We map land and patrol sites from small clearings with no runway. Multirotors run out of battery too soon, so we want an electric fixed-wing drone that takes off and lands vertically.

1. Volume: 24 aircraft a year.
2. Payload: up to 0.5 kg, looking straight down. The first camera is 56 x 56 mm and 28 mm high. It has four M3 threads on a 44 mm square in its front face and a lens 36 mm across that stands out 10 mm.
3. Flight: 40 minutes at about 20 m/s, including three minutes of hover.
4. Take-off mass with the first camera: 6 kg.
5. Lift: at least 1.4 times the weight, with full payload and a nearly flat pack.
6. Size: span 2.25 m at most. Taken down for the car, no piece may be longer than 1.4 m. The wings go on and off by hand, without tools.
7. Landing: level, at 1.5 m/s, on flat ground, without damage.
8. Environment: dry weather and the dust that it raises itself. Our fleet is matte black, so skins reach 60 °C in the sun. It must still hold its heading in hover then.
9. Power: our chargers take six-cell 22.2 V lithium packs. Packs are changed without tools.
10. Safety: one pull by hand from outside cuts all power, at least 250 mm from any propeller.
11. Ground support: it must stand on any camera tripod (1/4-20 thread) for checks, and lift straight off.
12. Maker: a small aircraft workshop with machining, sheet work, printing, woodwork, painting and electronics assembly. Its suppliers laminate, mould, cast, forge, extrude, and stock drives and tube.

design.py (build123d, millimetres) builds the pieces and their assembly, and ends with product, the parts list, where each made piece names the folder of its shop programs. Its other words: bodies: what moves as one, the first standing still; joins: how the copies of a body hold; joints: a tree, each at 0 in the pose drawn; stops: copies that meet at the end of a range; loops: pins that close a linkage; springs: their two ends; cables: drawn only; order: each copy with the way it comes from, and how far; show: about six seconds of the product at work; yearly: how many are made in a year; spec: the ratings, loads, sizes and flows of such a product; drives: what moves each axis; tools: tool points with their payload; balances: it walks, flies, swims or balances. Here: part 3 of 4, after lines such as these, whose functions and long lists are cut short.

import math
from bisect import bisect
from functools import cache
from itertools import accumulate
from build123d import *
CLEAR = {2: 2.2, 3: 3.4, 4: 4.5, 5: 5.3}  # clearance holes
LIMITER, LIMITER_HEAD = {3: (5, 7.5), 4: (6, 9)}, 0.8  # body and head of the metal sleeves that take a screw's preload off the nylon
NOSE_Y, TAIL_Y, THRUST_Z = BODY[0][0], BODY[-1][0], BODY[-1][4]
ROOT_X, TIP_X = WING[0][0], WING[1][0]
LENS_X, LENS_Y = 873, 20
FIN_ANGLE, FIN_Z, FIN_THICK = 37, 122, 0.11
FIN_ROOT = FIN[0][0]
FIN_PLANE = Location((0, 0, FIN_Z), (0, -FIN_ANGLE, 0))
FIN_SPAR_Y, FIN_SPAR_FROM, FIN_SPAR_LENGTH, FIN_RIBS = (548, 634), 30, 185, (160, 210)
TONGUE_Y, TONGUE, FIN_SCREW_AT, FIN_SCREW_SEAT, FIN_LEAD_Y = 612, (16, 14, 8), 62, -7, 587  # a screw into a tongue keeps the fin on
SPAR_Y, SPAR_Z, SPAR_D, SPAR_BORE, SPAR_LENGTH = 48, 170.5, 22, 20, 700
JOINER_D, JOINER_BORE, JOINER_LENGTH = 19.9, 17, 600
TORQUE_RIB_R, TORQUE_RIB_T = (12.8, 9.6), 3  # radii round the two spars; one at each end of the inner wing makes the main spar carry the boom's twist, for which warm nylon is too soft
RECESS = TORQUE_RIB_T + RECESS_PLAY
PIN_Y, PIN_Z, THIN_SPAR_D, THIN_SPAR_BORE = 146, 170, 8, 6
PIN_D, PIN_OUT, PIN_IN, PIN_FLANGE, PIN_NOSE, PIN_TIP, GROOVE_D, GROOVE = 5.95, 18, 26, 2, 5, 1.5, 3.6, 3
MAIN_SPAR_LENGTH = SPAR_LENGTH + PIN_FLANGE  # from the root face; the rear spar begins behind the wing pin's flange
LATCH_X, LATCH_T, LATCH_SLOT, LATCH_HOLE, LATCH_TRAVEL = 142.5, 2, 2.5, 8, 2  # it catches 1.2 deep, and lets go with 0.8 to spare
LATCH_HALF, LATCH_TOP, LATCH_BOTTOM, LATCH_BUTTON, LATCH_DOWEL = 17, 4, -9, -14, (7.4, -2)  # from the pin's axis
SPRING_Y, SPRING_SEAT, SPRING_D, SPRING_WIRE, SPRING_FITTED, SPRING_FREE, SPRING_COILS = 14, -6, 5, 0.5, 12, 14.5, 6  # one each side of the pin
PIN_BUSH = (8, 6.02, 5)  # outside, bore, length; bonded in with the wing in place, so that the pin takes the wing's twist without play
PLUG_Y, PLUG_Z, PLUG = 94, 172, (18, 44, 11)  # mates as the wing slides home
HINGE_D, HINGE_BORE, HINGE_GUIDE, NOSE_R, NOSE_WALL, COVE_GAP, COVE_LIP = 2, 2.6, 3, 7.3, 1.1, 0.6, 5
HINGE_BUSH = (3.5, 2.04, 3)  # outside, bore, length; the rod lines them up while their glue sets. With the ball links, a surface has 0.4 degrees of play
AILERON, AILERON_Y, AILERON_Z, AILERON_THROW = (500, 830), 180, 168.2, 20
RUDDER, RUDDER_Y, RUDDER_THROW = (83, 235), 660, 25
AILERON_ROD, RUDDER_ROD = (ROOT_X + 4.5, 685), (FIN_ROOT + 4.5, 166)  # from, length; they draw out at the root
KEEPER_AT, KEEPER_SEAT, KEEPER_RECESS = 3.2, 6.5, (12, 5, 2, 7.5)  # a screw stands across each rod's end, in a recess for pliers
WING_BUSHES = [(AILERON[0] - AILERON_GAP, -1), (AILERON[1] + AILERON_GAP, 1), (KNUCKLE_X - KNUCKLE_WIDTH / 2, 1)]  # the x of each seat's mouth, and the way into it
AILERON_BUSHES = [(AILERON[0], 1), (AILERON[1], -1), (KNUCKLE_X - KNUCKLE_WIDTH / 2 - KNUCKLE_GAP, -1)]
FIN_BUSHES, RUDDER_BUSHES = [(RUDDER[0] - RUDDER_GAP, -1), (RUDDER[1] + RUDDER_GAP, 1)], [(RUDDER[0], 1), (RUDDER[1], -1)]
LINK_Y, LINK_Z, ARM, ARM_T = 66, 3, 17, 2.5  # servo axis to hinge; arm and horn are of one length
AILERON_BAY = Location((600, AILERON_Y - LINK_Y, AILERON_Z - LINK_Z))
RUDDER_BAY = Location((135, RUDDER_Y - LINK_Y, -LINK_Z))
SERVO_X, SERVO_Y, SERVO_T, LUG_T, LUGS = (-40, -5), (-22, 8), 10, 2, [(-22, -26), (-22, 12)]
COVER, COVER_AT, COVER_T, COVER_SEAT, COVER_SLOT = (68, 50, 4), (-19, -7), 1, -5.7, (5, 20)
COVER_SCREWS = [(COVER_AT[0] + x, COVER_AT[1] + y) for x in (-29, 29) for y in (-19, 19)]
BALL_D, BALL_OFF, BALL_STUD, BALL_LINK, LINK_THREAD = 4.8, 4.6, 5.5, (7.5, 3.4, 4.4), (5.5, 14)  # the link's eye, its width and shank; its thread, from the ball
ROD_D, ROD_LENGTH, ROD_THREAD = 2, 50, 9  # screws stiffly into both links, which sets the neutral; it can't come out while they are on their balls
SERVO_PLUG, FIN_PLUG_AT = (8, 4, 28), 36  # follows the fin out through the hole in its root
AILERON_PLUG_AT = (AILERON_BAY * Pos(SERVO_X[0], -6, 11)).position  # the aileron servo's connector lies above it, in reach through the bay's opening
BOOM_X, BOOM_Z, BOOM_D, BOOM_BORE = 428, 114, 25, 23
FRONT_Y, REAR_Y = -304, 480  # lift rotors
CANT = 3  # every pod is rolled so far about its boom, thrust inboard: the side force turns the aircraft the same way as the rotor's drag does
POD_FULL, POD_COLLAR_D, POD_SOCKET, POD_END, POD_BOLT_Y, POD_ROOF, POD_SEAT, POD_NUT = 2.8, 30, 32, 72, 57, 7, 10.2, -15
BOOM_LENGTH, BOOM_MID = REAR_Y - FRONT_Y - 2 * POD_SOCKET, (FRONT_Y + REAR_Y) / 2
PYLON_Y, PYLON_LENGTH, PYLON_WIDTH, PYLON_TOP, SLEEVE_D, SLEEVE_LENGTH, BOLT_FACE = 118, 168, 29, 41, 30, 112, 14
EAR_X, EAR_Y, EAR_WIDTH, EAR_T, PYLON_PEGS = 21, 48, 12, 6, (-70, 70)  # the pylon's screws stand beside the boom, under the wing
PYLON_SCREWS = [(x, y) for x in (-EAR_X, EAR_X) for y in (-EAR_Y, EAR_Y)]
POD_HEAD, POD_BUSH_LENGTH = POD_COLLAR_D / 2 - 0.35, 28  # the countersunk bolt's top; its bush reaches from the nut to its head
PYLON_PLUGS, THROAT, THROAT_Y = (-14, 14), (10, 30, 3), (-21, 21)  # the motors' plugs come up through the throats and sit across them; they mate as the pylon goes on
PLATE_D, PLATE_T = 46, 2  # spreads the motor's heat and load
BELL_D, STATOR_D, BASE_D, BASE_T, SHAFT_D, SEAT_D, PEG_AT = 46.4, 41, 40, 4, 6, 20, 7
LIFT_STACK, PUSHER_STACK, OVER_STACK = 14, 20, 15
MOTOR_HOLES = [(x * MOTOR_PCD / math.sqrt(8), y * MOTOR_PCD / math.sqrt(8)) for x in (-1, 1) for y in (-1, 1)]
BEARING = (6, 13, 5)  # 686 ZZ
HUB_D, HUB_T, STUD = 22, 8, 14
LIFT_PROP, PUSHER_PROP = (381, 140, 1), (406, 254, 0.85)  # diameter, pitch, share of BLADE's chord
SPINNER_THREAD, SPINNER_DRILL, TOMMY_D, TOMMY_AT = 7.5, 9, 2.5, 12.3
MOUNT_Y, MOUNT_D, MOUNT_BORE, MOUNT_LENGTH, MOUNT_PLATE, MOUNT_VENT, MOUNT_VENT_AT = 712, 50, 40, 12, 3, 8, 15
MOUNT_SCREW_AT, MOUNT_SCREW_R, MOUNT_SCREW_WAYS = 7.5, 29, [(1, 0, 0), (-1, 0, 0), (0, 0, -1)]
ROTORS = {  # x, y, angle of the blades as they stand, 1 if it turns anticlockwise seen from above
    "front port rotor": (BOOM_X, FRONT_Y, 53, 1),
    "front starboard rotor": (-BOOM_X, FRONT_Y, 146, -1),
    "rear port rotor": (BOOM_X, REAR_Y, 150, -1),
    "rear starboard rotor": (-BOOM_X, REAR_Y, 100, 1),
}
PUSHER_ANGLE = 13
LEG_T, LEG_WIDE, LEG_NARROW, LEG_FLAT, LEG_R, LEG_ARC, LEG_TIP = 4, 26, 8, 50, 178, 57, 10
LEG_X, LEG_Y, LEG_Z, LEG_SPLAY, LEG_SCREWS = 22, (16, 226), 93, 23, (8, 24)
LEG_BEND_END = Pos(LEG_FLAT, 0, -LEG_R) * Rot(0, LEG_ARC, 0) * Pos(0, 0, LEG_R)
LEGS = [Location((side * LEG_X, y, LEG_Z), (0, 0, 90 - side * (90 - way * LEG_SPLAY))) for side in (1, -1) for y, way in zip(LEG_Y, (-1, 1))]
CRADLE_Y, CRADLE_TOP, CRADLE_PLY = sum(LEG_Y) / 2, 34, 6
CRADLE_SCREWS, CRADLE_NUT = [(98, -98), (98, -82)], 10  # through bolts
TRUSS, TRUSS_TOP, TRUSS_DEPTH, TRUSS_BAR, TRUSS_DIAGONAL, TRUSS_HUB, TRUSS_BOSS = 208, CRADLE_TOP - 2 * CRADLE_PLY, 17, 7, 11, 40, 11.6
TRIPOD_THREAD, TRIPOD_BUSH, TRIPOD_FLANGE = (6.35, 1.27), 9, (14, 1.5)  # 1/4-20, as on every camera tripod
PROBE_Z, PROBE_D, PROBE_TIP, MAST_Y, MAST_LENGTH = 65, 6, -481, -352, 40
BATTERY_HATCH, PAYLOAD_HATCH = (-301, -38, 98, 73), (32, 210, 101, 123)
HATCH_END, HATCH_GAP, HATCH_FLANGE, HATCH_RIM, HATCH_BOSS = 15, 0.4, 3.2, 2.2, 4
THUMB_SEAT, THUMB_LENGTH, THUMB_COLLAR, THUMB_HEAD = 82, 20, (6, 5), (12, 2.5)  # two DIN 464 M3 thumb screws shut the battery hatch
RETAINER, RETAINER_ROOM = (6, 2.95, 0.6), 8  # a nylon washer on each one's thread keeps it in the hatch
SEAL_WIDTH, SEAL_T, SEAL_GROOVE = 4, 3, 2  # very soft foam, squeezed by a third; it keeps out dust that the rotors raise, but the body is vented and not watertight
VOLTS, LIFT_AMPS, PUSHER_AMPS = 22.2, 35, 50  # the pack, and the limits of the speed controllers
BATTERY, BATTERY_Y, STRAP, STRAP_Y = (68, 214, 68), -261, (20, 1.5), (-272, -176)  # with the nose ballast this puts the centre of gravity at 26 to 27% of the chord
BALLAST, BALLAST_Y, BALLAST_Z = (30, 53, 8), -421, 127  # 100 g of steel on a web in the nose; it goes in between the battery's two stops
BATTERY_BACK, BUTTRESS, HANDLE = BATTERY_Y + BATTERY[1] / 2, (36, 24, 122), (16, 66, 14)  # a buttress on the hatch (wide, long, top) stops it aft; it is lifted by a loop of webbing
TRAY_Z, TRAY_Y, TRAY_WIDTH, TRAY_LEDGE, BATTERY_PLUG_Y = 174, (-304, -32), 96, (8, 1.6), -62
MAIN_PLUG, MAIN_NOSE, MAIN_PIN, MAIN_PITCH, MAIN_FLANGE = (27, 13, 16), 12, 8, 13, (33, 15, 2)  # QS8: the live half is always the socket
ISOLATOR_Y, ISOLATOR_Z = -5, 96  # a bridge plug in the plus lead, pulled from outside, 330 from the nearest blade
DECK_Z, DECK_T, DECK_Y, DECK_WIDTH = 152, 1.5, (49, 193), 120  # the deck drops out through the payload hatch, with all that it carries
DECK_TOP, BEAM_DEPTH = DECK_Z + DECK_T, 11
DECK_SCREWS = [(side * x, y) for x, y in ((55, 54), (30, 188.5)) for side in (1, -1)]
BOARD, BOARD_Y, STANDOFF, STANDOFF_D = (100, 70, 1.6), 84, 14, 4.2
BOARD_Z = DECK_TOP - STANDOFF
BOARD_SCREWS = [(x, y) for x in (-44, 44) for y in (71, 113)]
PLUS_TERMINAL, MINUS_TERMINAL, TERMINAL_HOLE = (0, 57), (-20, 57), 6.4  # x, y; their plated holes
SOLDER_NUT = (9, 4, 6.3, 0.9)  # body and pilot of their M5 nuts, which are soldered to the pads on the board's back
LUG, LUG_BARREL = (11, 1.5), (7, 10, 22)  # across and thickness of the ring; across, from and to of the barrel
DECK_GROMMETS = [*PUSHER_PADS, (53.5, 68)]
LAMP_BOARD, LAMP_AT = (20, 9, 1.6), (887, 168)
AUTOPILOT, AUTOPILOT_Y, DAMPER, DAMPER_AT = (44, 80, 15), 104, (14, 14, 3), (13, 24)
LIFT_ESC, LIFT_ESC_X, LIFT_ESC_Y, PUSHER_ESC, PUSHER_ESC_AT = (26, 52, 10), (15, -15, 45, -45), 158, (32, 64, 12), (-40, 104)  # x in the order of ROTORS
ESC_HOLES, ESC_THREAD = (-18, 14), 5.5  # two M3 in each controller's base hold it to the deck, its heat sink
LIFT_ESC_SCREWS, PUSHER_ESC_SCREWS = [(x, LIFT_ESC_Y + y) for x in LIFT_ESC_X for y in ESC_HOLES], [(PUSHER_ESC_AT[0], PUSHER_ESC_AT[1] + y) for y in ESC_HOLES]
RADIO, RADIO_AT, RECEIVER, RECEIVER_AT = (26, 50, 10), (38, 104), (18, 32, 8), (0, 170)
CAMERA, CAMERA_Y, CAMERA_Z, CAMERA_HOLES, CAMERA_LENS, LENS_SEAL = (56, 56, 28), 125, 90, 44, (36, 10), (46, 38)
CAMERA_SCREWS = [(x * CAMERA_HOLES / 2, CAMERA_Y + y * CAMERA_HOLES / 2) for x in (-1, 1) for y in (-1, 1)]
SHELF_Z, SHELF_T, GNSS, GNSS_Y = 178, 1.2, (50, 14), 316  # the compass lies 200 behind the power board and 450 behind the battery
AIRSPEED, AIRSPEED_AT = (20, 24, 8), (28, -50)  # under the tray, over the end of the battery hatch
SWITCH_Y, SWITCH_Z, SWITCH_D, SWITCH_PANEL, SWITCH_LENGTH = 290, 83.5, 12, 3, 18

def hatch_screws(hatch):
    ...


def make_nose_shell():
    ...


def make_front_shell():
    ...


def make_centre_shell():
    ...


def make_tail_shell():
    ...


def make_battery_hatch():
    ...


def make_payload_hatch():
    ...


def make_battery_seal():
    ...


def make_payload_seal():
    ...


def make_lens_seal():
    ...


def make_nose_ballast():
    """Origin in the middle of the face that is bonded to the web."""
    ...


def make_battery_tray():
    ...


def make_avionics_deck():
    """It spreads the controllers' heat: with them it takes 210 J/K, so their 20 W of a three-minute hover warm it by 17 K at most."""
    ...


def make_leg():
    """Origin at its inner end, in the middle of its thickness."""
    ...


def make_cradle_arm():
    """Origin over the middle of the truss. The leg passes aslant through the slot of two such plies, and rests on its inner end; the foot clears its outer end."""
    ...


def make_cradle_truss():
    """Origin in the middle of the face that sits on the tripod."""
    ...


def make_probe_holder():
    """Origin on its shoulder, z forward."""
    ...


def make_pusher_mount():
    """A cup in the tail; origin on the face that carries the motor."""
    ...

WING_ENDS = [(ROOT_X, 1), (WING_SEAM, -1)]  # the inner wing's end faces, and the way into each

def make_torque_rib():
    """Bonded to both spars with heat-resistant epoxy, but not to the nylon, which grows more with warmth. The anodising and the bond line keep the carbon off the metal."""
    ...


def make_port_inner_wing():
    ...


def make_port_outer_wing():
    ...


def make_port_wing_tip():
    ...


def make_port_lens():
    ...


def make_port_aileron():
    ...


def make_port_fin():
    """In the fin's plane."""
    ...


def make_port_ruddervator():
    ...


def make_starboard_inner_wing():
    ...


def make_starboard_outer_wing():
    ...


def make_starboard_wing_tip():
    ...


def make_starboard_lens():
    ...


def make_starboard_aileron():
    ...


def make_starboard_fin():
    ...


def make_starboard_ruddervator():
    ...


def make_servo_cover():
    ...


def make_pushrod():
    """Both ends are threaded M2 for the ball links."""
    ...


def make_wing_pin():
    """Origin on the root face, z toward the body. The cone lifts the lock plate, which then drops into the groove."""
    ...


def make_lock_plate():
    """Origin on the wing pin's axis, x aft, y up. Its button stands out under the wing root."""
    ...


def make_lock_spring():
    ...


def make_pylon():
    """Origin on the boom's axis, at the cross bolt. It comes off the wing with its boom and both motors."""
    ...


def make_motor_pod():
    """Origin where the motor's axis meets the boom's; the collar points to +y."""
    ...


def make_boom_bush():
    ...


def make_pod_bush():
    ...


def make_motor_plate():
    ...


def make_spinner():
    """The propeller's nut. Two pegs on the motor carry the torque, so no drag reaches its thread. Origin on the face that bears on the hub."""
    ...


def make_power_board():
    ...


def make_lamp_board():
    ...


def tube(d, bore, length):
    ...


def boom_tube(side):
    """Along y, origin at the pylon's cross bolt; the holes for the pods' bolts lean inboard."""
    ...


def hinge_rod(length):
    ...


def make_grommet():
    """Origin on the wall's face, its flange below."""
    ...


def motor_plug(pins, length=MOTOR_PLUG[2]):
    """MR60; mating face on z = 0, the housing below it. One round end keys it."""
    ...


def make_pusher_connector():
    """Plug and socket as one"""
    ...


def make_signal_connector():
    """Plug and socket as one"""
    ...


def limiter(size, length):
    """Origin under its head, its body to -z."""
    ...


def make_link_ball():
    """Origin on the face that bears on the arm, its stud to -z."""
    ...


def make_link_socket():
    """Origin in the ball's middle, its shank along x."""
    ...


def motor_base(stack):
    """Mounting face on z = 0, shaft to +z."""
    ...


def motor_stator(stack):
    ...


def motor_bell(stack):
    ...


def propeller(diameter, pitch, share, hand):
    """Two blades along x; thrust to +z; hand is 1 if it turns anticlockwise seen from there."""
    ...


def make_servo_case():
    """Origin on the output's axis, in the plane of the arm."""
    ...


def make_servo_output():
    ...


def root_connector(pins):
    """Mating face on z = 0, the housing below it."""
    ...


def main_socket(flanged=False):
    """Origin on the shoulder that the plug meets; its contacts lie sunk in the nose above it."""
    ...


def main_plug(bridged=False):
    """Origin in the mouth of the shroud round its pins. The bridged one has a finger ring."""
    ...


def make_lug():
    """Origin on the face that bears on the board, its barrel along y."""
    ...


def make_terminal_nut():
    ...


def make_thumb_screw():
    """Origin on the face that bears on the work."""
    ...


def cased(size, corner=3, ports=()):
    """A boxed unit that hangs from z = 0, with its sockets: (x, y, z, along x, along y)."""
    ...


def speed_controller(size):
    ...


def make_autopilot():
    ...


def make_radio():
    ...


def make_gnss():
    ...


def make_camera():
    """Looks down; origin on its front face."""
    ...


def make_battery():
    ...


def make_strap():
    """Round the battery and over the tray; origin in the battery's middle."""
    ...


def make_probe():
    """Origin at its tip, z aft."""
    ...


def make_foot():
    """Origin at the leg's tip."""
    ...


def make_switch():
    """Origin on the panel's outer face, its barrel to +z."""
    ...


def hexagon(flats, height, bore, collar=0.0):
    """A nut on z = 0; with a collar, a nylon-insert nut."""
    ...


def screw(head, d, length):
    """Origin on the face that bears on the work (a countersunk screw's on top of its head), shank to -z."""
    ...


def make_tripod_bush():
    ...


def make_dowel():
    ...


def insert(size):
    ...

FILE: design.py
# ---------------------------------------------------------------- where things sit


def facing(at, way, x_dir=None):
    """A place whose z points that way."""
    return Location(Plane(at, x_dir=x_dir, z_dir=way))


def both(*places, flat=False):
    """Port places, then their starboard twins; a flat piece is turned over for the other side."""
    twins = []
    for plane in map(Plane, places):
        origin, x_dir, z_dir = (Vector(-v.X, v.Y, v.Z) for v in (plane.origin, plane.x_dir, plane.z_dir))
        twins.append(facing(origin, -z_dir if flat else z_dir, x_dir))
    return [*places, *twins]


def copies(piece, places):
    return [place * piece for place in places]


BELOW, ABOVE, PORT, STARBOARD, AHEAD, ASTERN = (0, 0, -1), (0, 0, 1), (1, 0, 0), (-1, 0, 0), (0, -1, 0), (0, 1, 0)
HEAD_DOWN = Rot(180, 0, 0)
STARBOARD_FIN_PLANE = Location((0, 0, FIN_Z), (0, FIN_ANGLE, 0))
BAYS = [AILERON_BAY, FIN_PLANE * RUDDER_BAY]
SURFACES = ["port aileron", "port ruddervator", "starboard aileron", "starboard ruddervator"]
ROTOR_AXES = [Pos(x, y, BOOM_Z) * Rot(0, -math.copysign(CANT, x), 0) for x, y, _, _ in ROTORS.values()]
PODS = [axis * Rot(0, 0, 0 if y == FRONT_Y else 180) for axis, (_, y, _, _) in zip(ROTOR_AXES, ROTORS.values())]
MOTOR_FACE = Pos(0, 0, POD_ROOF - PLATE_T) * Rot(0, 180, 0)
LIFT_HUB_Z = POD_ROOF - PLATE_T - LIFT_STACK - OVER_STACK - HUB_T / 2
LIFT_HUBS = [axis * Location((0, 0, LIFT_HUB_Z), (0, 0, angle)) for axis, (_, _, angle, _) in zip(ROTOR_AXES, ROTORS.values())]
MOUNT = facing((0, MOUNT_Y, THRUST_Z), ASTERN, PORT)
PUSHER_HUB = facing((0, MOUNT_Y + PUSHER_STACK + OVER_STACK + HUB_T / 2, THRUST_Z), AHEAD, PORT) * Rot(0, 0, PUSHER_ANGLE)
BOOMS = [Pos(side * BOOM_X, PYLON_Y, BOOM_Z) for side in (1, -1)]
PYLON = BOOMS[0]
HATCH_SCREWS = hatch_screws(BATTERY_HATCH) + hatch_screws(PAYLOAD_HATCH)
PYLON_EARS = both(*(PYLON * Pos(x, y, PYLON_TOP) * HEAD_DOWN for x, y in PYLON_SCREWS))
PYLON_JOINTS = both(*(PYLON * Pos(0, y, PYLON_TOP) for y in PYLON_PLUGS))
UPRIGHT = Rot(0, 180, 0)
TERMINALS = [Pos(x, y, BOARD_Z - BOARD[2]) * HEAD_DOWN for x, y in (PLUS_TERMINAL, MINUS_TERMINAL)]
ESC_SOCKETS = [(x, LIFT_ESC_Y + LIFT_ESC[1] / 2, DECK_Z - LIFT_ESC[2] / 2) for x in LIFT_ESC_X] + [(PUSHER_ESC_AT[0], PUSHER_ESC_AT[1] + PUSHER_ESC[1] / 2, DECK_TOP + PUSHER_ESC[2] / 2)]
TAIL_PLUG_Y, TAIL_PLUG_Z = MOUNT_Y - 36, THRUST_Z - 10  # the pusher's connectors follow its mount out of the tail
ISOLATOR = facing((0, ISOLATOR_Y, ISOLATOR_Z), BELOW, PORT)
LINK_ENDS = [Vector(ARM_T / 2, y, z - ARM) for y, z in ((0, 0), (LINK_Y, LINK_Z))]
LINK_BALLS = [end + (BALL_OFF, 0, 0) for end in LINK_ENDS]
HINGES = [(Pos(0, AILERON_Y, AILERON_Z), ROOT_X), (FIN_PLANE * Pos(0, RUDDER_Y, 0), FIN_ROOT)]  # each with its root face
SPRING_SEATS = both(*(Pos(LATCH_X, PIN_Y + y, PIN_Z + SPRING_SEAT) for y in (-SPRING_Y, SPRING_Y)))
MOTOR_LEAD_X, MOTOR_LEAD_Z = 5.5, POD_ROOF - 3.5  # beside the pod's bush, from the boom's axis
BATTERY_AT = Pos(0, BATTERY_Y, TRAY_Z - BATTERY[2] / 2)
BATTERY_PLUG_Z = TRAY_Z - MAIN_PLUG[1] / 2
CRADLE_CORNERS = [Rot(0, 0, 0), Rot(180, 0, 0), Rot(0, 180, 0), Rot(0, 0, 180)]  # in the order of LEGS
CRADLE_HOLES = [(turn * Pos(x, y, 0)).position + Vector(0, CRADLE_Y, 0) for turn in CRADLE_CORNERS for x, y in CRADLE_SCREWS]
TRUSS_AT = Pos(0, CRADLE_Y, 0)


def in_bays(*places, flat=False):
    """The same places in all four servo bays, in the order of SURFACES."""
    return both(*(bay * place for bay in BAYS for place in places), flat=flat)


def on_hinges(*bushes):
    """The bushes of the aileron's hinge and of the ruddervator's, in the order of SURFACES."""
    return both(*(hinge * facing((x, 0, 0), (way, 0, 0)) for (hinge, _), seats in zip(HINGES, bushes) for x, way in seats))


FIXED_BUSHES, FLAP_BUSHES = on_hinges(WING_BUSHES, FIN_BUSHES), on_hinges(AILERON_BUSHES, RUDDER_BUSHES)


def bell_place(hub, stack):
    return hub * Pos(0, 0, HUB_T / 2 + stack + OVER_STACK) * Rot(0, 180, 0)


def bearing_places(face, stack):
    return [face * Pos(0, 0, z) for z in (1.5, stack + OVER_STACK - 6.5 - BEARING[2])]


if __name__ == "__main__":
    insert_m3, insert_m4, small_screw = insert(3), insert(4), screw("pan", 2.2, 6.5)
    button_m3, motor_screw, bearing = screw("button", 3, 8), screw("cap", 3, 10), tube(BEARING[1], BEARING[0] + 0.04, BEARING[2])
    short_m3, hinge_bush, phase_plug = screw("button", 3, 6), tube(*HINGE_BUSH), motor_plug(True)
    assembly = Compound(children=[
        Location() * make_centre_shell(),  # Centre shell-1
        Location() * make_front_shell(),  # Front shell-1
        Location() * make_nose_shell(),  # Nose shell-1
        facing((0, BALLAST_Y, BALLAST_Z), ASTERN, PORT) * make_nose_ballast(),  # Nose ballast-1
        Location() * make_tail_shell(),  # Tail shell-1
        Location() * make_battery_hatch(),  # Battery hatch-1
        Location() * make_payload_hatch(),  # Payload hatch-1
        Pos(0, sum(BATTERY_HATCH[:2]) / 2, BATTERY_HATCH[2] + SEAL_GROOVE - SEAL_T) * make_battery_seal(),  # Battery hatch seal-1
        Pos(0, sum(PAYLOAD_HATCH[:2]) / 2, PAYLOAD_HATCH[2] + SEAL_GROOVE - SEAL_T) * make_payload_seal(),  # Payload hatch seal-1
        *copies(insert_m3, [Pos(*at) * HEAD_DOWN for at in HATCH_SCREWS]),  # Hatch insert
        *copies(button_m3, [Pos(x, y, z - HATCH_BOSS) * HEAD_DOWN for x, y, z in hatch_screws(PAYLOAD_HATCH)]),  # Hatch screw
        *copies(make_thumb_screw(), [Pos(x, y, THUMB_SEAT) * HEAD_DOWN for x, y, _ in hatch_screws(BATTERY_HATCH)]),  # Thumb screw
        *copies(tube(*RETAINER), [Pos(x, y, z - 1.5) for x, y, z in hatch_screws(BATTERY_HATCH)]),  # Retaining washer
        facing((0, BATTERY_BACK + DAMPER[2], BUTTRESS[2] - DAMPER[1] / 2), ASTERN, PORT) * cased(DAMPER, 1),  # Battery pad-1
        *copies(make_leg(), LEGS),  # Leg
        *copies(make_foot(), [leg * LEG_BEND_END * Pos(LEG_TIP, 0, 0) for leg in LEGS]),  # Foot
        *copies(insert_m4, [leg * Pos(x, 0, LEG_T / 2) * HEAD_DOWN for leg in LEGS for x in LEG_SCREWS]),  # Leg insert
        *copies(screw("button", 4, 10), [leg * Pos(x, 0, -LEG_T / 2) * HEAD_DOWN for leg in LEGS for x in LEG_SCREWS]),  # Leg screw
        facing((0, MAST_Y, PROBE_Z), AHEAD) * make_probe_holder(),  # Probe holder-1
        facing((0, PROBE_TIP, PROBE_Z), ASTERN) * make_probe(),  # Pitot probe-1
        Pos(*AIRSPEED_AT, TRAY_Z) * cased(AIRSPEED, 2),  # Airspeed sensor-1
        Pos(0, GNSS_Y, SHELF_Z + SHELF_T) * make_gnss(),  # Satellite receiver-1
        Pos(0, 0, TRAY_Z) * make_battery_tray(),  # Battery tray-1
        BATTERY_AT * make_battery(),  # Battery-1
        *copies(make_strap(), [BATTERY_AT * Pos(0, y - BATTERY_Y, 0) for y in STRAP_Y]),  # Battery strap
        facing((0, BATTERY_PLUG_Y, BATTERY_PLUG_Z), ASTERN, PORT) * main_socket(),  # Battery socket-1
        facing((0, BATTERY_PLUG_Y, BATTERY_PLUG_Z), ASTERN, PORT) * main_plug(),  # Battery plug-1
        ISOLATOR * main_socket(flanged=True),  # Isolator socket-1
        ISOLATOR * main_plug(bridged=True),  # Isolator plug-1
        Pos(0, 0, DECK_Z) * make_avionics_deck(),  # Avionics deck-1
        *copies(insert_m3, [Pos(x, y, DECK_TOP) * HEAD_DOWN for x, y in DECK_SCREWS]),  # Deck insert
        *copies(short_m3, [Pos(x, y, DECK_Z) * HEAD_DOWN for x, y in DECK_SCREWS]),  # Deck screw
        Pos(0, BOARD_Y, BOARD_Z) * Rot(0, 180, 0) * make_power_board(),  # Power board-1
        *copies(tube(STANDOFF_D, 3, STANDOFF), [Pos(x, y, DECK_TOP) * HEAD_DOWN for x, y in BOARD_SCREWS]),  # Standoff
        *copies(make_terminal_nut(), [Pos(x, y, BOARD_Z) for x, y in (PLUS_TERMINAL, MINUS_TERMINAL)]),  # Terminal nut
        *copies(make_lug(), TERMINALS),  # Cable lug
        *copies(tube(9, CLEAR[5], 1), [at * Pos(0, 0, LUG[1]) for at in TERMINALS]),  # Terminal washer
        *copies(screw("button", 5, 8), [at * Pos(0, 0, LUG[1] + 1) for at in TERMINALS]),  # Terminal screw
        *copies(short_m3, [Pos(x, y, BOARD_Z - BOARD[2]) * HEAD_DOWN for x, y in BOARD_SCREWS]),  # Board screw
        *copies(cased(DAMPER, 1), [Pos(a * DAMPER_AT[0], AUTOPILOT_Y + b * DAMPER_AT[1], DECK_TOP) * UPRIGHT for a in (-1, 1) for b in (-1, 1)]),  # Damper
        Pos(0, AUTOPILOT_Y, DECK_TOP + DAMPER[2]) * UPRIGHT * make_autopilot(),  # Autopilot-1
        *copies(speed_controller(LIFT_ESC), [Pos(x, LIFT_ESC_Y, DECK_Z) for x in LIFT_ESC_X]),  # Lift speed controller
        Pos(*PUSHER_ESC_AT, DECK_TOP) * UPRIGHT * speed_controller(PUSHER_ESC),  # Pusher speed controller-1
        *copies(short_m3, [Pos(x, y, DECK_TOP) for x, y in LIFT_ESC_SCREWS] + [Pos(x, y, DECK_Z) * HEAD_DOWN for x, y in PUSHER_ESC_SCREWS]),  # Controller screw
        *copies(phase_plug, [facing(at, AHEAD, PORT) for at in ESC_SOCKETS]),  # Controller plug
        Pos(*RADIO_AT, DECK_TOP) * UPRIGHT * make_radio(),  # Telemetry radio-1
        Pos(*RECEIVER_AT, DECK_TOP) * UPRIGHT * cased(RECEIVER, 2),  # Control receiver-1
        Pos(0, CAMERA_Y, CAMERA_Z) * make_camera(),  # Camera-1
        Pos(0, CAMERA_Y, CAMERA_Z - SEAL_GROOVE) * make_lens_seal(),  # Lens seal-1
        *copies(button_m3, [Pos(x, y, CAMERA_Z - HATCH_BOSS) * HEAD_DOWN for x, y in CAMERA_SCREWS]),  # Camera screw
        Pos(0, SWITCH_Y, SWITCH_Z) * make_switch(),  # Arming switch-1
        Pos(0, SWITCH_Y, SWITCH_Z + SWITCH_PANEL) * hexagon(14, 2, SWITCH_D),  # Switch nut-1
        facing((-JOINER_LENGTH / 2, SPAR_Y, SPAR_Z), PORT) * tube(JOINER_D, JOINER_BORE, JOINER_LENGTH),  # Wing joiner-1
        *copies(make_lock_plate(), [facing((side * LATCH_X, PIN_Y, PIN_Z), PORT, ASTERN) for side in (1, -1)]),  # Lock plate
        *copies(make_lock_spring(), SPRING_SEATS),  # Lock spring
        *copies(make_dowel(), both(facing((ROOT_X, PIN_Y + LATCH_DOWEL[0], PIN_Z + LATCH_DOWEL[1]), STARBOARD))),  # Lock dowel
        *copies(root_connector(False), both(facing((ROOT_X, PLUG_Y, PLUG_Z), PORT, ASTERN))),  # Root socket
        *copies(root_connector(True), both(facing((ROOT_X, PLUG_Y, PLUG_Z), STARBOARD, ASTERN))),  # Root plug
        *copies(make_wing_pin(), both(facing((ROOT_X, PIN_Y, PIN_Z), STARBOARD))),  # Wing pin
        *copies(tube(*PIN_BUSH), both(facing((ROOT_X, PIN_Y, PIN_Z), STARBOARD))),  # Pin bush
        *copies(make_torque_rib(), both(*(facing((x + way * (RECESS - TORQUE_RIB_T / 2), SPAR_Y, SPAR_Z), PORT, ASTERN) for x, way in WING_ENDS), flat=True)),  # Torque rib
        *copies(tube(SPAR_D, SPAR_BORE, MAIN_SPAR_LENGTH), both(facing((ROOT_X, SPAR_Y, SPAR_Z), PORT))),  # Main spar
        *copies(tube(THIN_SPAR_D, THIN_SPAR_BORE, SPAR_LENGTH), both(facing((ROOT_X + PIN_FLANGE, PIN_Y, PIN_Z), PORT))),  # Rear spar
        Location() * make_port_inner_wing(),  # Port inner wing-1
        Location() * make_port_outer_wing(),  # Port outer wing-1
        Location() * make_port_wing_tip(),  # Port wing tip-1
        Location() * make_port_lens(),  # Port lens-1
        Location() * make_port_aileron(),  # Port aileron-1
        Location() * make_starboard_inner_wing(),  # Starboard inner wing-1
        Location() * make_starboard_outer_wing(),  # Starboard outer wing-1
        Location() * make_starboard_wing_tip(),  # Starboard wing tip-1
        Location() * make_starboard_lens(),  # Starboard lens-1
        Location() * make_starboard_aileron(),  # Starboard aileron-1
        *copies(make_lamp_board(), both(facing((LAMP_AT[0], LENS_Y, LAMP_AT[1]), AHEAD, PORT))),  # Lamp board
        *copies(hinge_rod(AILERON_ROD[1]), both(facing((AILERON_ROD[0], AILERON_Y, AILERON_Z), PORT))),  # Aileron hinge rod
        FIN_PLANE * make_port_fin(),  # Port fin-1
        FIN_PLANE * make_port_ruddervator(),  # Port ruddervator-1
        STARBOARD_FIN_PLANE * make_starboard_fin(),  # Starboard fin-1
        STARBOARD_FIN_PLANE * make_starboard_ruddervator(),  # Starboard ruddervator-1
        *copies(tube(THIN_SPAR_D, THIN_SPAR_BORE, FIN_SPAR_LENGTH), both(*(FIN_PLANE * facing((FIN_SPAR_FROM, y, 0), PORT) for y in FIN_SPAR_Y))),  # Fin spar
        *copies(insert_m3, both(FIN_PLANE * Pos(FIN_SCREW_AT, TONGUE_Y, -TONGUE[2] / 2) * HEAD_DOWN)),  # Fin insert
        *copies(button_m3, both(FIN_PLANE * Pos(FIN_SCREW_AT, TONGUE_Y, FIN_SCREW_SEAT) * HEAD_DOWN)),  # Fin screw
        *copies(hinge_rod(RUDDER_ROD[1]), both(FIN_PLANE * facing((RUDDER_ROD[0], RUDDER_Y, 0), PORT))),  # Ruddervator hinge rod
        *copies(hinge_bush, FIXED_BUSHES),  # Hinge bush
        *copies(hinge_bush, FLAP_BUSHES),  # Flap bush
        *copies(screw("pan", 2.2, 9.5), both(*(hinge * Pos(root + KEEPER_AT, 0, -KEEPER_SEAT) * HEAD_DOWN for hinge, root in HINGES))),  # Keeper screw
        *copies(make_signal_connector(), [*both(FIN_PLANE * facing((FIN_PLUG_AT, FIN_LEAD_Y, 0), PORT, ABOVE)), facing((10, TAIL_PLUG_Y, THRUST_Z), AHEAD, PORT), *both(facing(AILERON_PLUG_AT, PORT, ASTERN))]),  # Signal connector
        facing((0, TAIL_PLUG_Y, TAIL_PLUG_Z), ASTERN, PORT) * make_pusher_connector(),  # Pusher connector-1
        *copies(make_servo_case(), in_bays(Location(), flat=True)),  # Servo case
        *copies(make_servo_output(), in_bays(Location())),  # Servo output
        *copies(small_screw, in_bays(*(Pos(x, y, -LUG_T / 2) * HEAD_DOWN for x, y in LUGS))),  # Servo screw
        *copies(make_servo_cover(), in_bays(Pos(0, 0, COVER_SEAT - COVER_T / 2), flat=True)),  # Servo cover
        *copies(small_screw, in_bays(*(Pos(x, y, COVER_SEAT - COVER_T) * HEAD_DOWN for x, y in COVER_SCREWS))),  # Cover screw
        *copies(make_pushrod(), in_bays(facing((LINK_BALLS[0] + LINK_BALLS[1]) / 2, LINK_BALLS[1] - LINK_BALLS[0]))),  # Pushrod
        *copies(make_link_ball(), in_bays(*(facing(end, PORT) for end in LINK_ENDS))),  # Link ball
        *copies(make_link_socket(), in_bays(*(facing(ball, PORT, other - ball) for ball, other in zip(LINK_BALLS, LINK_BALLS[::-1])))),  # Link socket
        *copies(hexagon(4, 1.6, ROD_D, 0.6), in_bays(*(facing(end - (ARM_T, 0, 0), STARBOARD) for end in LINK_ENDS))),  # Rod nut
        *copies(make_pylon(), BOOMS),  # Pylon
        *copies(insert_m4, PYLON_EARS),  # Pylon insert
        *copies(limiter(4, EAR_T), [ear * Pos(0, 0, EAR_T) for ear in PYLON_EARS]),  # Pylon sleeve
        *copies(screw("button", 4, 12), [ear * Pos(0, 0, EAR_T + LIMITER_HEAD) for ear in PYLON_EARS]),  # Pylon screw
        BOOMS[0] * boom_tube(1),  # Port boom-1
        BOOMS[1] * boom_tube(-1),  # Starboard boom-1
        *copies(make_boom_bush(), both(PYLON * facing((-BOLT_FACE, 0, 0), PORT))),  # Boom bush
        *copies(screw("cap", 4, 35), both(PYLON * facing((BOLT_FACE, 0, 0), PORT))),  # Boom bolt
        *copies(hexagon(7, 3.2, 4, 1.8), both(PYLON * facing((-BOLT_FACE, 0, 0), STARBOARD))),  # Boom nut
        *copies(make_motor_pod(), PODS),  # Motor pod
        *copies(phase_plug, PYLON_JOINTS),  # Motor plug
        *copies(motor_plug(False), [joint * HEAD_DOWN for joint in PYLON_JOINTS]),  # Motor socket
        *copies(make_pod_bush(), [pod * Pos(0, POD_BOLT_Y, POD_NUT) for pod in PODS]),  # Pod bush
        *copies(screw("countersunk", 3, 35), [pod * Pos(0, POD_BOLT_Y, POD_HEAD) for pod in PODS]),  # Pod bolt
        *copies(hexagon(5.5, 2.4, 3, 1.6), [pod * Pos(0, POD_BOLT_Y, POD_NUT) * HEAD_DOWN for pod in PODS]),  # Pod nut
        *copies(make_motor_plate(), [pod * Pos(0, 0, POD_ROOF - PLATE_T) for pod in PODS]),  # Motor plate
        *copies(limiter(3, POD_SEAT - POD_ROOF), [pod * Pos(x, y, POD_SEAT) for pod in PODS for x, y in MOTOR_HOLES]),  # Motor sleeve
        *copies(motor_screw, [pod * Pos(x, y, POD_SEAT + LIMITER_HEAD) for pod in PODS for x, y in MOTOR_HOLES]),  # Lift motor screw
        *copies(motor_base(LIFT_STACK), [pod * MOTOR_FACE for pod in PODS]),  # Lift motor base
        *copies(motor_stator(LIFT_STACK), [pod * MOTOR_FACE for pod in PODS]),  # Lift motor stator
        *copies(bearing, [place for pod in PODS for place in bearing_places(pod * MOTOR_FACE, LIFT_STACK)]),  # Lift motor bearing
        *copies(motor_bell(LIFT_STACK), [bell_place(hub, LIFT_STACK) for hub in LIFT_HUBS]),  # Lift motor bell
        *copies(propeller(*LIFT_PROP, 1), [LIFT_HUBS[0], LIFT_HUBS[3]]),  # Anticlockwise propeller
        *copies(propeller(*LIFT_PROP, -1), [LIFT_HUBS[1], LIFT_HUBS[2]]),  # Clockwise propeller
        MOUNT * make_pusher_mount(),  # Pusher mount-1
        *copies(screw("countersunk", 3, 10), [facing(Vector(0, MOUNT_Y - MOUNT_SCREW_AT, THRUST_Z) + Vector(way) * MOUNT_SCREW_R, way) for way in MOUNT_SCREW_WAYS]),  # Mount screw
        *copies(screw("cap", 3, 6), [MOUNT * Pos(x, y, -MOUNT_PLATE) * HEAD_DOWN for x, y in MOTOR_HOLES]),  # Pusher motor screw
        *copies(make_grommet(), [MOUNT * Pos(x, y, -MOUNT_PLATE) for x, y in ((MOUNT_VENT_AT, 0), (0, MOUNT_VENT_AT))] + [Pos(x, y, DECK_Z) for x, y in DECK_GROMMETS]),  # Grommet
        MOUNT * motor_base(PUSHER_STACK),  # Pusher motor base-1
        MOUNT * motor_stator(PUSHER_STACK),  # Pusher motor stator-1
        *copies(bearing, bearing_places(MOUNT, PUSHER_STACK)),  # Pusher motor bearing
        bell_place(PUSHER_HUB, PUSHER_STACK) * motor_bell(PUSHER_STACK),  # Pusher motor bell-1
        PUSHER_HUB * propeller(*PUSHER_PROP, -1),  # Pusher propeller-1
        *copies(make_spinner(), [hub * Pos(0, 0, -HUB_T / 2) * HEAD_DOWN for hub in (*LIFT_HUBS, PUSHER_HUB)]),  # Spinner
        *copies(make_cradle_arm(), [Pos(0, CRADLE_Y, CRADLE_TOP - CRADLE_PLY * ply) * turn for turn in CRADLE_CORNERS for ply in (0.5, 1.5)]),  # Cradle arm
        TRUSS_AT * make_cradle_truss(),  # Cradle truss-1
        TRUSS_AT * make_tripod_bush(),  # Tripod bush-1
        *copies(hexagon(7, 3.2, 4, 1.8), [Pos(at.X, at.Y, CRADLE_NUT) * HEAD_DOWN for at in CRADLE_HOLES]),  # Cradle nut

        *copies(screw("button", 4, 30), [Pos(at.X, at.Y, CRADLE_TOP) for at in CRADLE_HOLES]),  # Cradle screw
    ])


# ---------------------------------------------------------------- the product


def named(piece, first, last=None):
    return [f"{piece}-{k}" for k in range(first, (last or first) + 1)]


def share(piece, k, each):
    """The copies that belong to the k-th of several like sets."""
    return named(piece, k * each + 1, (k + 1) * each)


def put(copies, way=None, travel=40, **more):
    step = {"put": [copies] if isinstance(copies, str) else copies, **more}
    return {**step, "from": [round(v, 6) for v in way], "travel": travel} if way else step


def made(name, material, finish, **more):
    return {name: {"folder": name.lower().replace(" ", "_"), "material": material, "finish": finish, **more}}


def bought(what, material, finish, grams, **more):
    return {"bought": what, "material": material, "finish": finish, "grams": grams, **more}


def thread(d, pitch, start, end, male=False):
    return {"male": male, "d": d, "pitch": pitch, "from": list(start), "to": list(end)}


def carbon(d, bore, length, more=""):
    return bought(f"roll-wrapped carbon tube {d} x {bore} x {length}{more}", "carbon fibre", BLACK, round(math.pi / 4 * (d**2 - bore**2) * length * 0.00155, 1))


def carbon_rod(length):
    return bought(f"pultruded carbon rod {HINGE_D} x {length}", "carbon fibre", BLACK, round(math.pi / 4 * HINGE_D**2 * length * 0.00155, 1))


def motor(name, stack, rating, grams):
    what, seat = f"brushless outrunner motor 41{stack}, {VOLTS} V {rating}, shaft M6", stack + OVER_STACK
    return {
        f"{name} base": bought(what, "aluminium 7075", "black anodised", 15, threads=[thread(3, 0.5, (x, y, 0), (x, y, BASE_T)) for x, y in MOTOR_HOLES]),
        f"{name} stator": bought(what, "copper on silicon steel", "copper", grams[0]),
        f"{name} bearing": bought(what, "bearing steel 100Cr6", "steel", 2.7),
        f"{name} bell": bought(what, "aluminium and steel", "black anodised", grams[1], threads=[thread(SHAFT_D, 1, (0, 0, seat + STUD), (0, 0, seat + 5), True)]),
    }


def controller(what, grams):
    return bought(f"brushless speed controller {what}, with MR60 socket and two M3 in its base", "aluminium", "#b02a22 anodised", grams, threads=[thread(3, 0.5, (0, y, 0), (0, y, -ESC_THREAD)) for y in ESC_HOLES])


BLACK, BLADE_GREY = "#3b3a3b paint", "#b4b5ab plastic"
SERVO = "digital wing servo 30 x 35 x 10, metal gears 250:1, ball bearing, 6 V 1.5 A, 0.6 N m"
BALL_JOINT, MAIN_RATING, PHASE_RATING = "ball link M2 with 4.8 mm ball stud", "8 mm contacts, 110 A, 300 A peak", "three poles, 30 A, 60 A peak"
SIDES = ("Port", "Starboard")
PRINTED = ["Nose shell", "Front shell", "Centre shell", "Tail shell", "Battery hatch", "Payload hatch", "Pylon", "Motor pod"]
PRINTED += [f"{side} {part}" for side in SIDES for part in ("inner wing", "outer wing", "wing tip", "aileron", "fin", "ruddervator")]
STANDARD = {
    "Hatch insert": "INSERT M3x4", "Fin insert": "INSERT M3x4", "Deck insert": "INSERT M3x4", "Leg insert": "INSERT M4x6", "Pylon insert": "INSERT M4x6", "Lock dowel": "ISO2338 2x12",
    "Hatch screw": "ISO7380 M3x8", "Deck screw": "ISO7380 M3x6", "Camera screw": "ISO7380 M3x8", "Controller screw": "ISO7380 M3x6", "Board screw": "ISO7380 M3x6",
    "Standoff": f"STANDOFF M3x{STANDOFF}", "Terminal screw": "ISO7380 M5x8", "Cradle screw": "ISO7380 M4x30", "Cradle nut": "ISO10511 M4", "Keeper screw": "TAPPING 2.2x9.5",
    "Leg screw": "ISO7380 M4x10", "Pylon screw": "ISO7380 M4x12", "Pusher motor screw": "ISO4762 M3x6", "Fin screw": "ISO7380 M3x8", "Rod nut": "ISO10511 M2", "Servo screw": "TAPPING 2.2x6.5",
}
BLACKENED = {"Cover screw": "TAPPING 2.2x6.5", "Boom bolt": "ISO4762 M4x35", "Boom nut": "ISO10511 M4", "Pod bolt": "ISO10642 M3x35", "Pod nut": "ISO10511 M3", "Lift motor screw": "ISO4762 M3x10", "Mount screw": "ISO10642 M3x10"}

pieces = {
    **{name: entry for piece in PRINTED for name, entry in made(piece, "PA12", BLACK).items()},
    **made("Port lens", "resin", "#f1ecdf plastic"),
    **made("Starboard lens", "resin", "#f1ecdf plastic"),
    **made("Battery hatch seal", "foam", "black foam"),
    **made("Payload hatch seal", "foam", "black foam"),
    **made("Lens seal", "foam", "black foam"),
    **made("Battery tray", "plywood", "maple"),
    **made("Avionics deck", "aluminium 5052-H32", "black anodised"),
    **made("Cradle arm", "plywood", "maple"),
    **made("Cradle truss", "PETG", "white plastic"),
    **made("Leg", "aluminium 7075-T6", "#2c2c2e paint"),
    **made("Motor plate", "aluminium 6061-T6", "black anodised"),
    **made("Torque rib", "aluminium 6061-T6", "black anodised"),
    **made("Servo cover", "ABS", "black plastic"),
    **made("Probe holder", "aluminium 6061-T6", "aluminium"),
    **made("Pusher mount", "aluminium 6061-T6", "black anodised", threads=[thread(3, 0.5, (x * MOUNT_D / 2, -z * MOUNT_D / 2, -MOUNT_SCREW_AT), (x * MOUNT_BORE / 2, -z * MOUNT_BORE / 2, -MOUNT_SCREW_AT)) for x, _, z in MOUNT_SCREW_WAYS]),
    **made("Spinner", "aluminium 6061-T6", "#e6e6e0 anodised", threads=[thread(SHAFT_D, 1, (0, 0, 0), (0, 0, SPINNER_THREAD))]),
    **made("Wing pin", "stainless steel 303", "stainless steel"),
    **made("Nose ballast", "stainless steel 304", "stainless steel"),
    **made("Lock plate", "stainless steel 304", "stainless steel"),
    **made("Lock spring", "stainless steel 304", "stainless steel"),
    **made("Pushrod", "stainless steel 304", "stainless steel", threads=[thread(ROD_D, 0.4, (0, 0, end * ROD_LENGTH / 2), (0, 0, end * (ROD_LENGTH / 2 - ROD_THREAD)), True) for end in (-1, 1)]),
    **made("Boom bush", "stainless steel 304", "stainless steel"),
    **made("Pod bush", "stainless steel 304", "stainless steel"),
    **made("Power board", "FR4", "green"),
    **made("Lamp board", "FR4", "white"),
    **{name: {"bought": what} for name, what in STANDARD.items()},
    **{name: {"bought": what, "finish": "blackened steel"} for name, what in BLACKENED.items()},
    **motor("Lift motor", LIFT_STACK, f"{LIFT_AMPS} A, 480 KV", (68, 58)),
    **motor("Pusher motor", PUSHER_STACK, f"{PUSHER_AMPS} A, 400 KV, with index sensor", (97, 72)),
    "Anticlockwise propeller": bought("propeller 15 x 5.5 CCW, bore 6", "PA6-GF30", BLADE_GREY, 28),
    "Clockwise propeller": bought("propeller 15 x 5.5 CW, bore 6", "PA6-GF30", BLADE_GREY, 28),
    "Pusher propeller": bought("pusher propeller 16 x 10, bore 6", "PA6-GF30", BLADE_GREY, 30),
    "Servo case": bought(SERVO, "aluminium", "#8a1c1c anodised", 20),
    "Servo output": bought(SERVO, "steel and nylon", "black plastic", 2),
    "Link ball": bought(BALL_JOINT, "steel", "nickel", 0.7, threads=[thread(ROD_D, 0.4, (0, 0, -BALL_STUD), (0, 0, 0), True)]),
    "Link socket": bought(BALL_JOINT, "acetal (POM)", "black plastic", 0.3, threads=[thread(ROD_D, 0.4, (LINK_THREAD[1], 0, 0), (LINK_THREAD[0], 0, 0))]),
    **{name: bought("polymer sleeve bearing 2 x 3.5 x 3", "PA6-GF30", "grey plastic", 0.03) for name in ("Hinge bush", "Flap bush")},
    "Pin bush": bought("polymer sleeve bearing 6 x 8 x 5", "PA6-GF30", "grey plastic", 0.16),
    "Motor sleeve": bought("headed compression limiter for M3, 5 x 3.2", "steel", "blackened steel", 0.5),
    "Pylon sleeve": bought("headed compression limiter for M4, 6 x 6", "steel", "blackened steel", 1),
    "Thumb screw": bought("knurled thumb screw DIN 464 M3 x 20, with collar", "steel", "blackened steel", 4.3, threads=[thread(3, 0.5, (0, 0, -THUMB_LENGTH), (0, 0, 0), True)]),
    "Retaining washer": bought("nylon retaining washer for M3", "PA6", "white plastic", 0.02),
    "Aileron hinge rod": carbon_rod(AILERON_ROD[1]),
    "Ruddervator hinge rod": carbon_rod(RUDDER_ROD[1]),
    "Wing joiner": carbon(JOINER_D, JOINER_BORE, JOINER_LENGTH, ", ground"),
    "Main spar": carbon(SPAR_D, SPAR_BORE, MAIN_SPAR_LENGTH, ", torsion layup: 60% of the plies at +/-45 deg, 40% lengthwise"),
    "Rear spar": carbon(THIN_SPAR_D, THIN_SPAR_BORE, SPAR_LENGTH),
    "Fin spar": carbon(THIN_SPAR_D, THIN_SPAR_BORE, FIN_SPAR_LENGTH),
    **{f"{side} boom": carbon(BOOM_D, BOOM_BORE, BOOM_LENGTH, f", cut and drilled to order, {side.lower()}") for side in SIDES},
    "Foot": bought("rubber end cap for flat bar 8 x 4", "rubber EPDM", "black rubber", 1.2),
    "Grommet": bought("sleeve grommet for an 8 mm hole, bore 6", "rubber EPDM", "black rubber", 0.2),
    "Pitot probe": bought("pitot-static probe 6 mm", "aluminium", "aluminium", 8),
    "Airspeed sensor": bought("differential pressure sensor module, I2C, 5 V", "FR4", "black plastic", 4),
    "Satellite receiver": bought("GNSS receiver with compass, 5 V 0.2 A", "ABS", "black plastic", 32),
    "Battery": bought("lithium-ion battery pack 6S4P 21700, 22.2 V 16 Ah, 240 A (tabless 60 A cells), with charge and short-circuit protection, thermistor and carrying loop", "lithium-ion cells", "#2456a6 plastic", 1700),
    "Battery strap": bought("non-slip hook-and-loop strap 20 x 350", "nylon fabric", "#b02a22 fabric", 6, flexible=True),
    "Battery socket": bought(f"QS8-S anti-spark socket on the pack's leads, {MAIN_RATING}", "PA6", "black plastic", 18),
    "Isolator socket": bought(f"QS8-S anti-spark panel socket, {MAIN_RATING}", "PA6", "black plastic", 19),
    "Isolator plug": bought(f"QS8 bridge plug with finger ring, {MAIN_RATING}", "PA6", "red plastic", 22),
    "Battery plug": bought(f"QS8 shrouded plug, {MAIN_RATING}", "PA6", "black plastic", 17),
    "Cable lug": bought("bare ring terminal 10 mm2, M5", "copper", "tin", 3.5),
    "Terminal nut": bought("tinned solder nut M5 for circuit boards, 9 x 4, pilot 6.3", "steel", "tin", 1.5, threads=[thread(5, 0.8, (0, 0, -SOLDER_NUT[3]), (0, 0, SOLDER_NUT[1]))]),
    "Terminal washer": bought("conical safety washer for M5, 9 x 5.3", "spring steel", "zinc steel", 0.3),
    "Root socket": bought("blind-mate socket, 6 x 35 A and 5 signal contacts, snap-in, floating", "PBT-GF30", "black plastic", 12),
    "Root plug": bought("blind-mate plug, 6 x 35 A and 5 signal contacts", "PBT-GF30", "black plastic", 12),
    **{name: bought(f"keyed plug MR60, {PHASE_RATING}", "PA6", "yellow plastic", 3) for name in ("Motor plug", "Controller plug")},
    "Motor socket": bought(f"keyed right-angle socket MR60, {PHASE_RATING}", "PA6", "yellow plastic", 3.5),
    "Pusher connector": bought(f"keyed inline connector MR60, plug and socket, {PHASE_RATING}", "PA6", "yellow plastic", 6.5),
    "Signal connector": bought("keyed and latched three-pole inline connector, plug and socket, 3 A", "PA6", "black plastic", 1),
    **{name: bought("self-adhesive damping pad 14 x 14 x 3", "foam", "grey foam", 0.3) for name in ("Damper", "Battery pad")},
    "Autopilot": bought("autopilot with inertial sensors and barometer, 14 outputs, 5 V 0.6 A", "aluminium", "#d9761e anodised", 45),
    "Lift speed controller": controller(f"40 A, {VOLTS} V, limited to {LIFT_AMPS} A", 30),
    "Pusher speed controller": controller(f"60 A, {VOLTS} V, limited to {PUSHER_AMPS} A, propeller parking", 52),
    "Telemetry radio": bought("telemetry radio 915 MHz with right-angle aerial, 5 V 0.3 A", "ABS", "black plastic", 22),
    "Control receiver": bought("radio control receiver 2.4 GHz, 5 V 0.1 A", "ABS", "black plastic", 5),
    "Camera": bought("mapping camera 26 MP with 25 mm lens, 5 V 0.8 A", "aluminium", "black anodised", 180, threads=[thread(3, 0.5, (x, y - CAMERA_Y, 0), (x, y - CAMERA_Y, 6)) for x, y in CAMERA_SCREWS]),
    "Arming switch": bought("panel push button 12 mm, momentary, lit, 2 A", "stainless steel", "stainless steel", 6, threads=[thread(SWITCH_D, 0.75, (0, 0, 0), (0, 0, 12), True)]),
    "Tripod bush": bought("flanged threaded bush 1/4-20, 9 x 22", "brass", "brass", 7.5, threads=[thread(*TRIPOD_THREAD, (0, 0, 0), (0, 0, TRUSS_TOP))]),
    "Switch nut": bought("panel nut M12 x 0.75", "brass", "nickel", 1, threads=[thread(SWITCH_D, 0.75, (0, 0, 0), (0, 0, 2))]),
}

PROPELLERS = ["Anticlockwise propeller-1", "Clockwise propeller-1", "Clockwise propeller-2", "Anticlockwise propeller-2"]
CONTROLLERS = [*named("Lift speed controller", 1, 4), "Pusher speed controller-1"]
BUSHES = [(1, 3), (4, 5), (6, 8), (9, 10)]  # the first and last of each hinge, in the order of SURFACES
bodies = {"cradle": ["Cradle truss-1", "Tripod bush-1", *named("Cradle arm", 1, 8), *named("Cradle screw", 1, 8), *named("Cradle nut", 1, 8)]}
TAKE_OFF = 200
joints = [{"name": "take-off", "type": "slide", "on": "cradle", "moves": "airframe", "at": [0, CRADLE_Y, CRADLE_TOP], "axis": ABOVE, "range": [0, TAKE_OFF], "lifts_off": True, "comes_out": True}]
stops = [{"joint": "take-off", "at": 0, "between": ["Leg-1", "Cradle arm-1"]}]
loops, drives, springs = [], [], []
# Each spinner, and every machine screw without a lock nut except those of the hatches, is set with medium threadlocker, which is no join here
joins = [
    ["Front shell-1", "Centre shell-1", "glue"], ["Nose shell-1", "Front shell-1", "glue"], ["Tail shell-1", "Centre shell-1", "glue"], ["Wing joiner-1", "Centre shell-1", "glue"],
    ["Battery tray-1", "Front shell-1", "glue"], ["Battery hatch seal-1", "Front shell-1", "glue"], ["Payload hatch seal-1", "Centre shell-1", "glue"],
    ["Nose ballast-1", "Nose shell-1", "glue"], ["Probe holder-1", "Nose shell-1", "glue"], ["Pitot probe-1", "Probe holder-1", "glue"], ["Lens seal-1", "Payload hatch-1", "glue"], ["Battery plug-1", "Battery tray-1", "glue"],
    ["Isolator socket-1", "Centre shell-1", "glue"], ["Battery pad-1", "Battery hatch-1", "glue"], *[[f"Retaining washer-{k}", f"Thumb screw-{k}", "press"] for k in (1, 2)],
    # Sprung contacts grip these plugs, and a hand pulls them out
    ["Battery plug-1", "Battery socket-1", "press"], ["Isolator plug-1", "Isolator socket-1", "press"], *[[f"Controller plug-{k}", unit, "press"] for k, unit in enumerate(CONTROLLERS, 1)],
    *[[standoff, "Avionics deck-1", "press"] for standoff in named("Standoff", 1, 4)], *[[nut, "Power board-1", "solder"] for nut in named("Terminal nut", 1, 2)],
    *[[strap, held, how] for strap in named("Battery strap", 1, 2) for held, how in (("Battery-1", "tie"), ("Battery tray-1", "glue"))],  # closed by hook and loop
    # Inserts, here and in the wings and fins, are knurled and melted into their holes
    *[[bush, "Front shell-1", "press"] for bush in named("Hatch insert", 1, 2)],
    *[[bush, "Centre shell-1", "press"] for bush in named("Hatch insert", 3, 6) + named("Deck insert", 1, 4) + named("Leg insert", 1, 8)],
    *[[damper, other, "glue"] for damper in named("Damper", 1, 4) for other in ("Avionics deck-1", "Autopilot-1")],
    *[[unit, "Avionics deck-1", "glue"] for unit in ("Telemetry radio-1", "Control receiver-1")],  # foam tape that peels off
    ["Airspeed sensor-1", "Battery tray-1", "glue"], ["Satellite receiver-1", "Centre shell-1", "glue"],  # foam tape too
    *[[f"Foot-{k}", f"Leg-{k}", "press"] for k in range(1, 5)], *[[grommet, "Pusher mount-1", "press"] for grommet in named("Grommet", 1, 2)],
    *[[grommet, "Avionics deck-1", "press"] for grommet in named("Grommet", 3, 5)], ["Tripod bush-1", "Cradle truss-1", "glue"],
]

# Wired and painted, this nylon airframe flies at 7.5 kg. Hover takes 18 N a rotor, at 6,100 rpm, 0.35 N m and 18 A in the phases.
# At the controllers' 35 A a rotor gives 36 N at 8,600 rpm, twice the weight in all; on a drained pack (20.4 V) 30.5 N, 1.7 times.
# Each newton of difference on the rotors yaws it by 0.08 N m of drag and 0.08 N m from the cant, less what the wings' twist takes back: 0.06 N m at 23 C, 0.11 N m at 60 C in the sun.
FULL_THRUST = 36
for k, (name, (_, _, _, hand)) in enumerate(ROTORS.items()):
    bodies[name] = [f"Lift motor bell-{k + 1}", PROPELLERS[k], f"Spinner-{k + 1}"]
    joints.append({"name": name, "type": "hinge", "on": "airframe", "moves": name, "at": list(LIFT_HUBS[k].position), "axis": list(Plane(ROTOR_AXES[k]).z_dir * hand)})
    joins += [[part, f"Motor pod-{k + 1}", "glue"] for part in (f"{SIDES[k % 2]} boom-1", f"Pod bush-{k + 1}", *share("Motor sleeve", k, 4))]
    drives.append({"joint": name, "by": [f"Lift motor stator-{k + 1}", f"Lift motor bell-{k + 1}"], "rated": 0.45, "peak": 0.7, "speed": 8600 * 6})

# The pusher gives 10 N at 6,000 rpm in cruise. An upright blade would meet the ground: below 3 m the autopilot inhibits it and its controller parks it level. It is run up on the tripod.
bodies["pusher"] = ["Pusher motor bell-1", "Pusher propeller-1", "Spinner-5"]
joints.append({"name": "pusher", "type": "hinge", "on": "airframe", "moves": "pusher", "at": list(PUSHER_HUB.position), "axis": ASTERN})
drives.append({"joint": "pusher", "by": ["Pusher motor stator-1", "Pusher motor bell-1"], "rated": 0.6, "peak": 1.1, "speed": 7500 * 6})

for k, name in enumerate(SURFACES):
    servo_at, hinge_at, arm_at, horn_at = (list(in_bays(Pos(*at))[k].position) for at in ((0, 0, 0), (0, LINK_Y, LINK_Z), *LINK_BALLS))
    axis, throw = list(Plane(in_bays(Location())[k]).x_dir), AILERON_THROW if "aileron" in name else RUDDER_THROW
    on_arm, on_horn = zip(share("Link ball", k, 2), share("Rod nut", k, 2))
    flap, fixed = f"{name.capitalize()}-1", f"{SIDES[k // 2]} {('outer wing', 'fin')[k % 2]}-1"
    bodies |= {name: [flap, *on_horn, *named("Flap bush", *BUSHES[k])], f"{name} arm": [f"Servo output-{k + 1}", *on_arm], f"{name} rod": [f"Pushrod-{k + 1}", *share("Link socket", k, 2)]}
    joins += [[bush, seat, "glue"] for piece, seat in (("Flap bush", flap), ("Hinge bush", fixed)) for bush in named(piece, *BUSHES[k])]
    joints += [
        {"name": f"{name} servo", "type": "hinge", "on": "airframe", "moves": f"{name} arm", "at": servo_at, "axis": axis, "range": [-throw, throw]},
        {"name": f"{name} rod", "type": "hinge", "on": f"{name} arm", "moves": f"{name} rod", "at": arm_at, "axis": axis},
        {"name": name, "type": "hinge", "on": "airframe", "moves": name, "at": hinge_at, "axis": axis},
    ]
    loops.append({"between": [f"{name} rod", name], "at": horn_at, "axis": axis})
    drives.append({"joint": f"{name} servo", "by": [f"Servo case-{k + 1}", f"Servo output-{k + 1}"], "rated": 0.25, "peak": 0.6, "speed": 400})

for k, side in enumerate(SIDES):
    n, x, lock = k + 1, (1, -1)[k] * LATCH_X, f"{side.lower()} wing lock"
    sections = [f"{side} {part}-1" for part in ("inner wing", "outer wing", "wing tip")]
    bodies[lock] = [f"Lock plate-{n}"]
    joints.append({"name": lock, "type": "slide", "on": "airframe", "moves": lock, "at": [x, PIN_Y, PIN_Z], "axis": ABOVE, "range": [0, LATCH_TRAVEL]})
    stops += [{"joint": lock, "at": 0, "between": [f"Lock plate-{n}", f"Wing pin-{n}"]}, {"joint": lock, "at": LATCH_TRAVEL, "between": [f"Lock plate-{n}", "Centre shell-1"]}]
    for spring, seat in zip(share("Lock spring", k, 2), SPRING_SEATS[2 * k:]):
        springs.append({"copy": spring, "from": [lock, list(seat.position)], "to": ["airframe", list(seat.position + Vector(0, 0, SPRING_FITTED))]})
    joins += [[spar, section, "glue"] for spar in (f"Main spar-{n}", f"Rear spar-{n}") for section in sections]
    joins += [[plate, other, "glue"] for plate, rear in zip(share("Torque rib", k, 2), ("Wing pin", "Rear spar")) for other in (f"Main spar-{n}", f"{rear}-{n}")]
    joins += [[sections[0], sections[1], "glue"], [sections[1], sections[2], "glue"], [f"{side} lens-1", sections[2], "glue"], [f"Lamp board-{n}", sections[2], "glue"]]
    joins += [[f"Wing pin-{n}", f"Rear spar-{n}", "glue"], [f"Root plug-{n}", sections[0], "glue"], [f"Root socket-{n}", "Centre shell-1", "snap"], [f"Lock dowel-{n}", "Centre shell-1", "glue"], [f"Pin bush-{n}", "Centre shell-1", "glue"]]
    joins += [[part, f"Pylon-{n}", "glue"] for part in (f"{side} boom-1", f"Boom bush-{n}", *share("Pylon sleeve", k, 4), *share("Motor plug", k, 2))] + [[part, sections[0], "glue"] for part in share("Motor socket", k, 2)]
    joins += [[spar, f"{side} fin-1", "glue"] for spar in share("Fin spar", k, 2)] + [[bush, sections[0], "press"] for bush in share("Pylon insert", k, 4)] + [[f"Fin insert-{n}", f"{side} fin-1", "press"]]


def surface_steps(k):
    """Bushes, flap, hinge rod and keeper; then the servo and its linkage."""
    name, bay, (first, last) = SURFACES[k], Plane(in_bays(Location())[k]), BUSHES[k]
    under, out = -bay.z_dir, bay.x_dir
    hinge, (_, length) = (("Aileron", AILERON_ROD), ("Ruddervator", RUDDER_ROD))[k % 2]
    fore, aft = (in_bays(Pos(*ball))[k].position for ball in LINK_BALLS)
    links = [put([f"Link socket-{2 * k + n}", f"Link ball-{2 * k + n}"], way.normalized(), 15) for n, way in ((1, fore - aft), (2, aft - fore))]

    def bushes(piece, places, way):
        return [put(f"{piece}-{n}", path=[list(Plane(places[n - 1]).z_dir * -3.6), list(Vector(way) * 80)]) for n in range(first, last + 1)]

    return [
        *bushes("Hinge bush", FIXED_BUSHES, ASTERN), {"group": name, "steps": [put(f"{name.capitalize()}-1"), *bushes("Flap bush", FLAP_BUSHES, AHEAD)]}, put(f"@{name}", ASTERN, 80),
        put(f"{hinge} hinge rod-{k // 2 + 1}", -out, length + 30), put(f"Keeper screw-{k + 1}", under),
        put([f"Servo case-{k + 1}", f"Servo output-{k + 1}"], under), put(share("Servo screw", k, 2), under), put(f"Servo cover-{k + 1}", under), put(share("Cover screw", k, 4), under),
        {"group": f"{name} link", "steps": [put(f"Pushrod-{k + 1}"), *links]},
        put(f"@{name} link", path=[list(out * 12), list(under * 30)]), put(share("Rod nut", k, 2), path=[list(out * -8), list(under * 30)]),
    ]


def motor_unit(name, k):
    return [f"{name} base-{k + 1}", f"{name} stator-{k + 1}", f"{name} bell-{k + 1}", *share(f"{name} bearing", k, 2)]


def motor_steps(k):
    """The motor's lead goes first, plug ahead, along the boom and up through the open pylon; then the bush goes in beside it."""
    up = Plane(ROTOR_AXES[k]).z_dir
    return [
        put(share("Motor sleeve", k, 4), up), put(f"Motor plate-{k + 1}", -up), put(motor_unit("Lift motor", k), -up), put(share("Lift motor screw", k, 4), up),
        put(f"Pod bush-{k + 1}", up), put(f"Pod nut-{k + 1}", -up), put(f"Pod bolt-{k + 1}", up, 50),
    ]
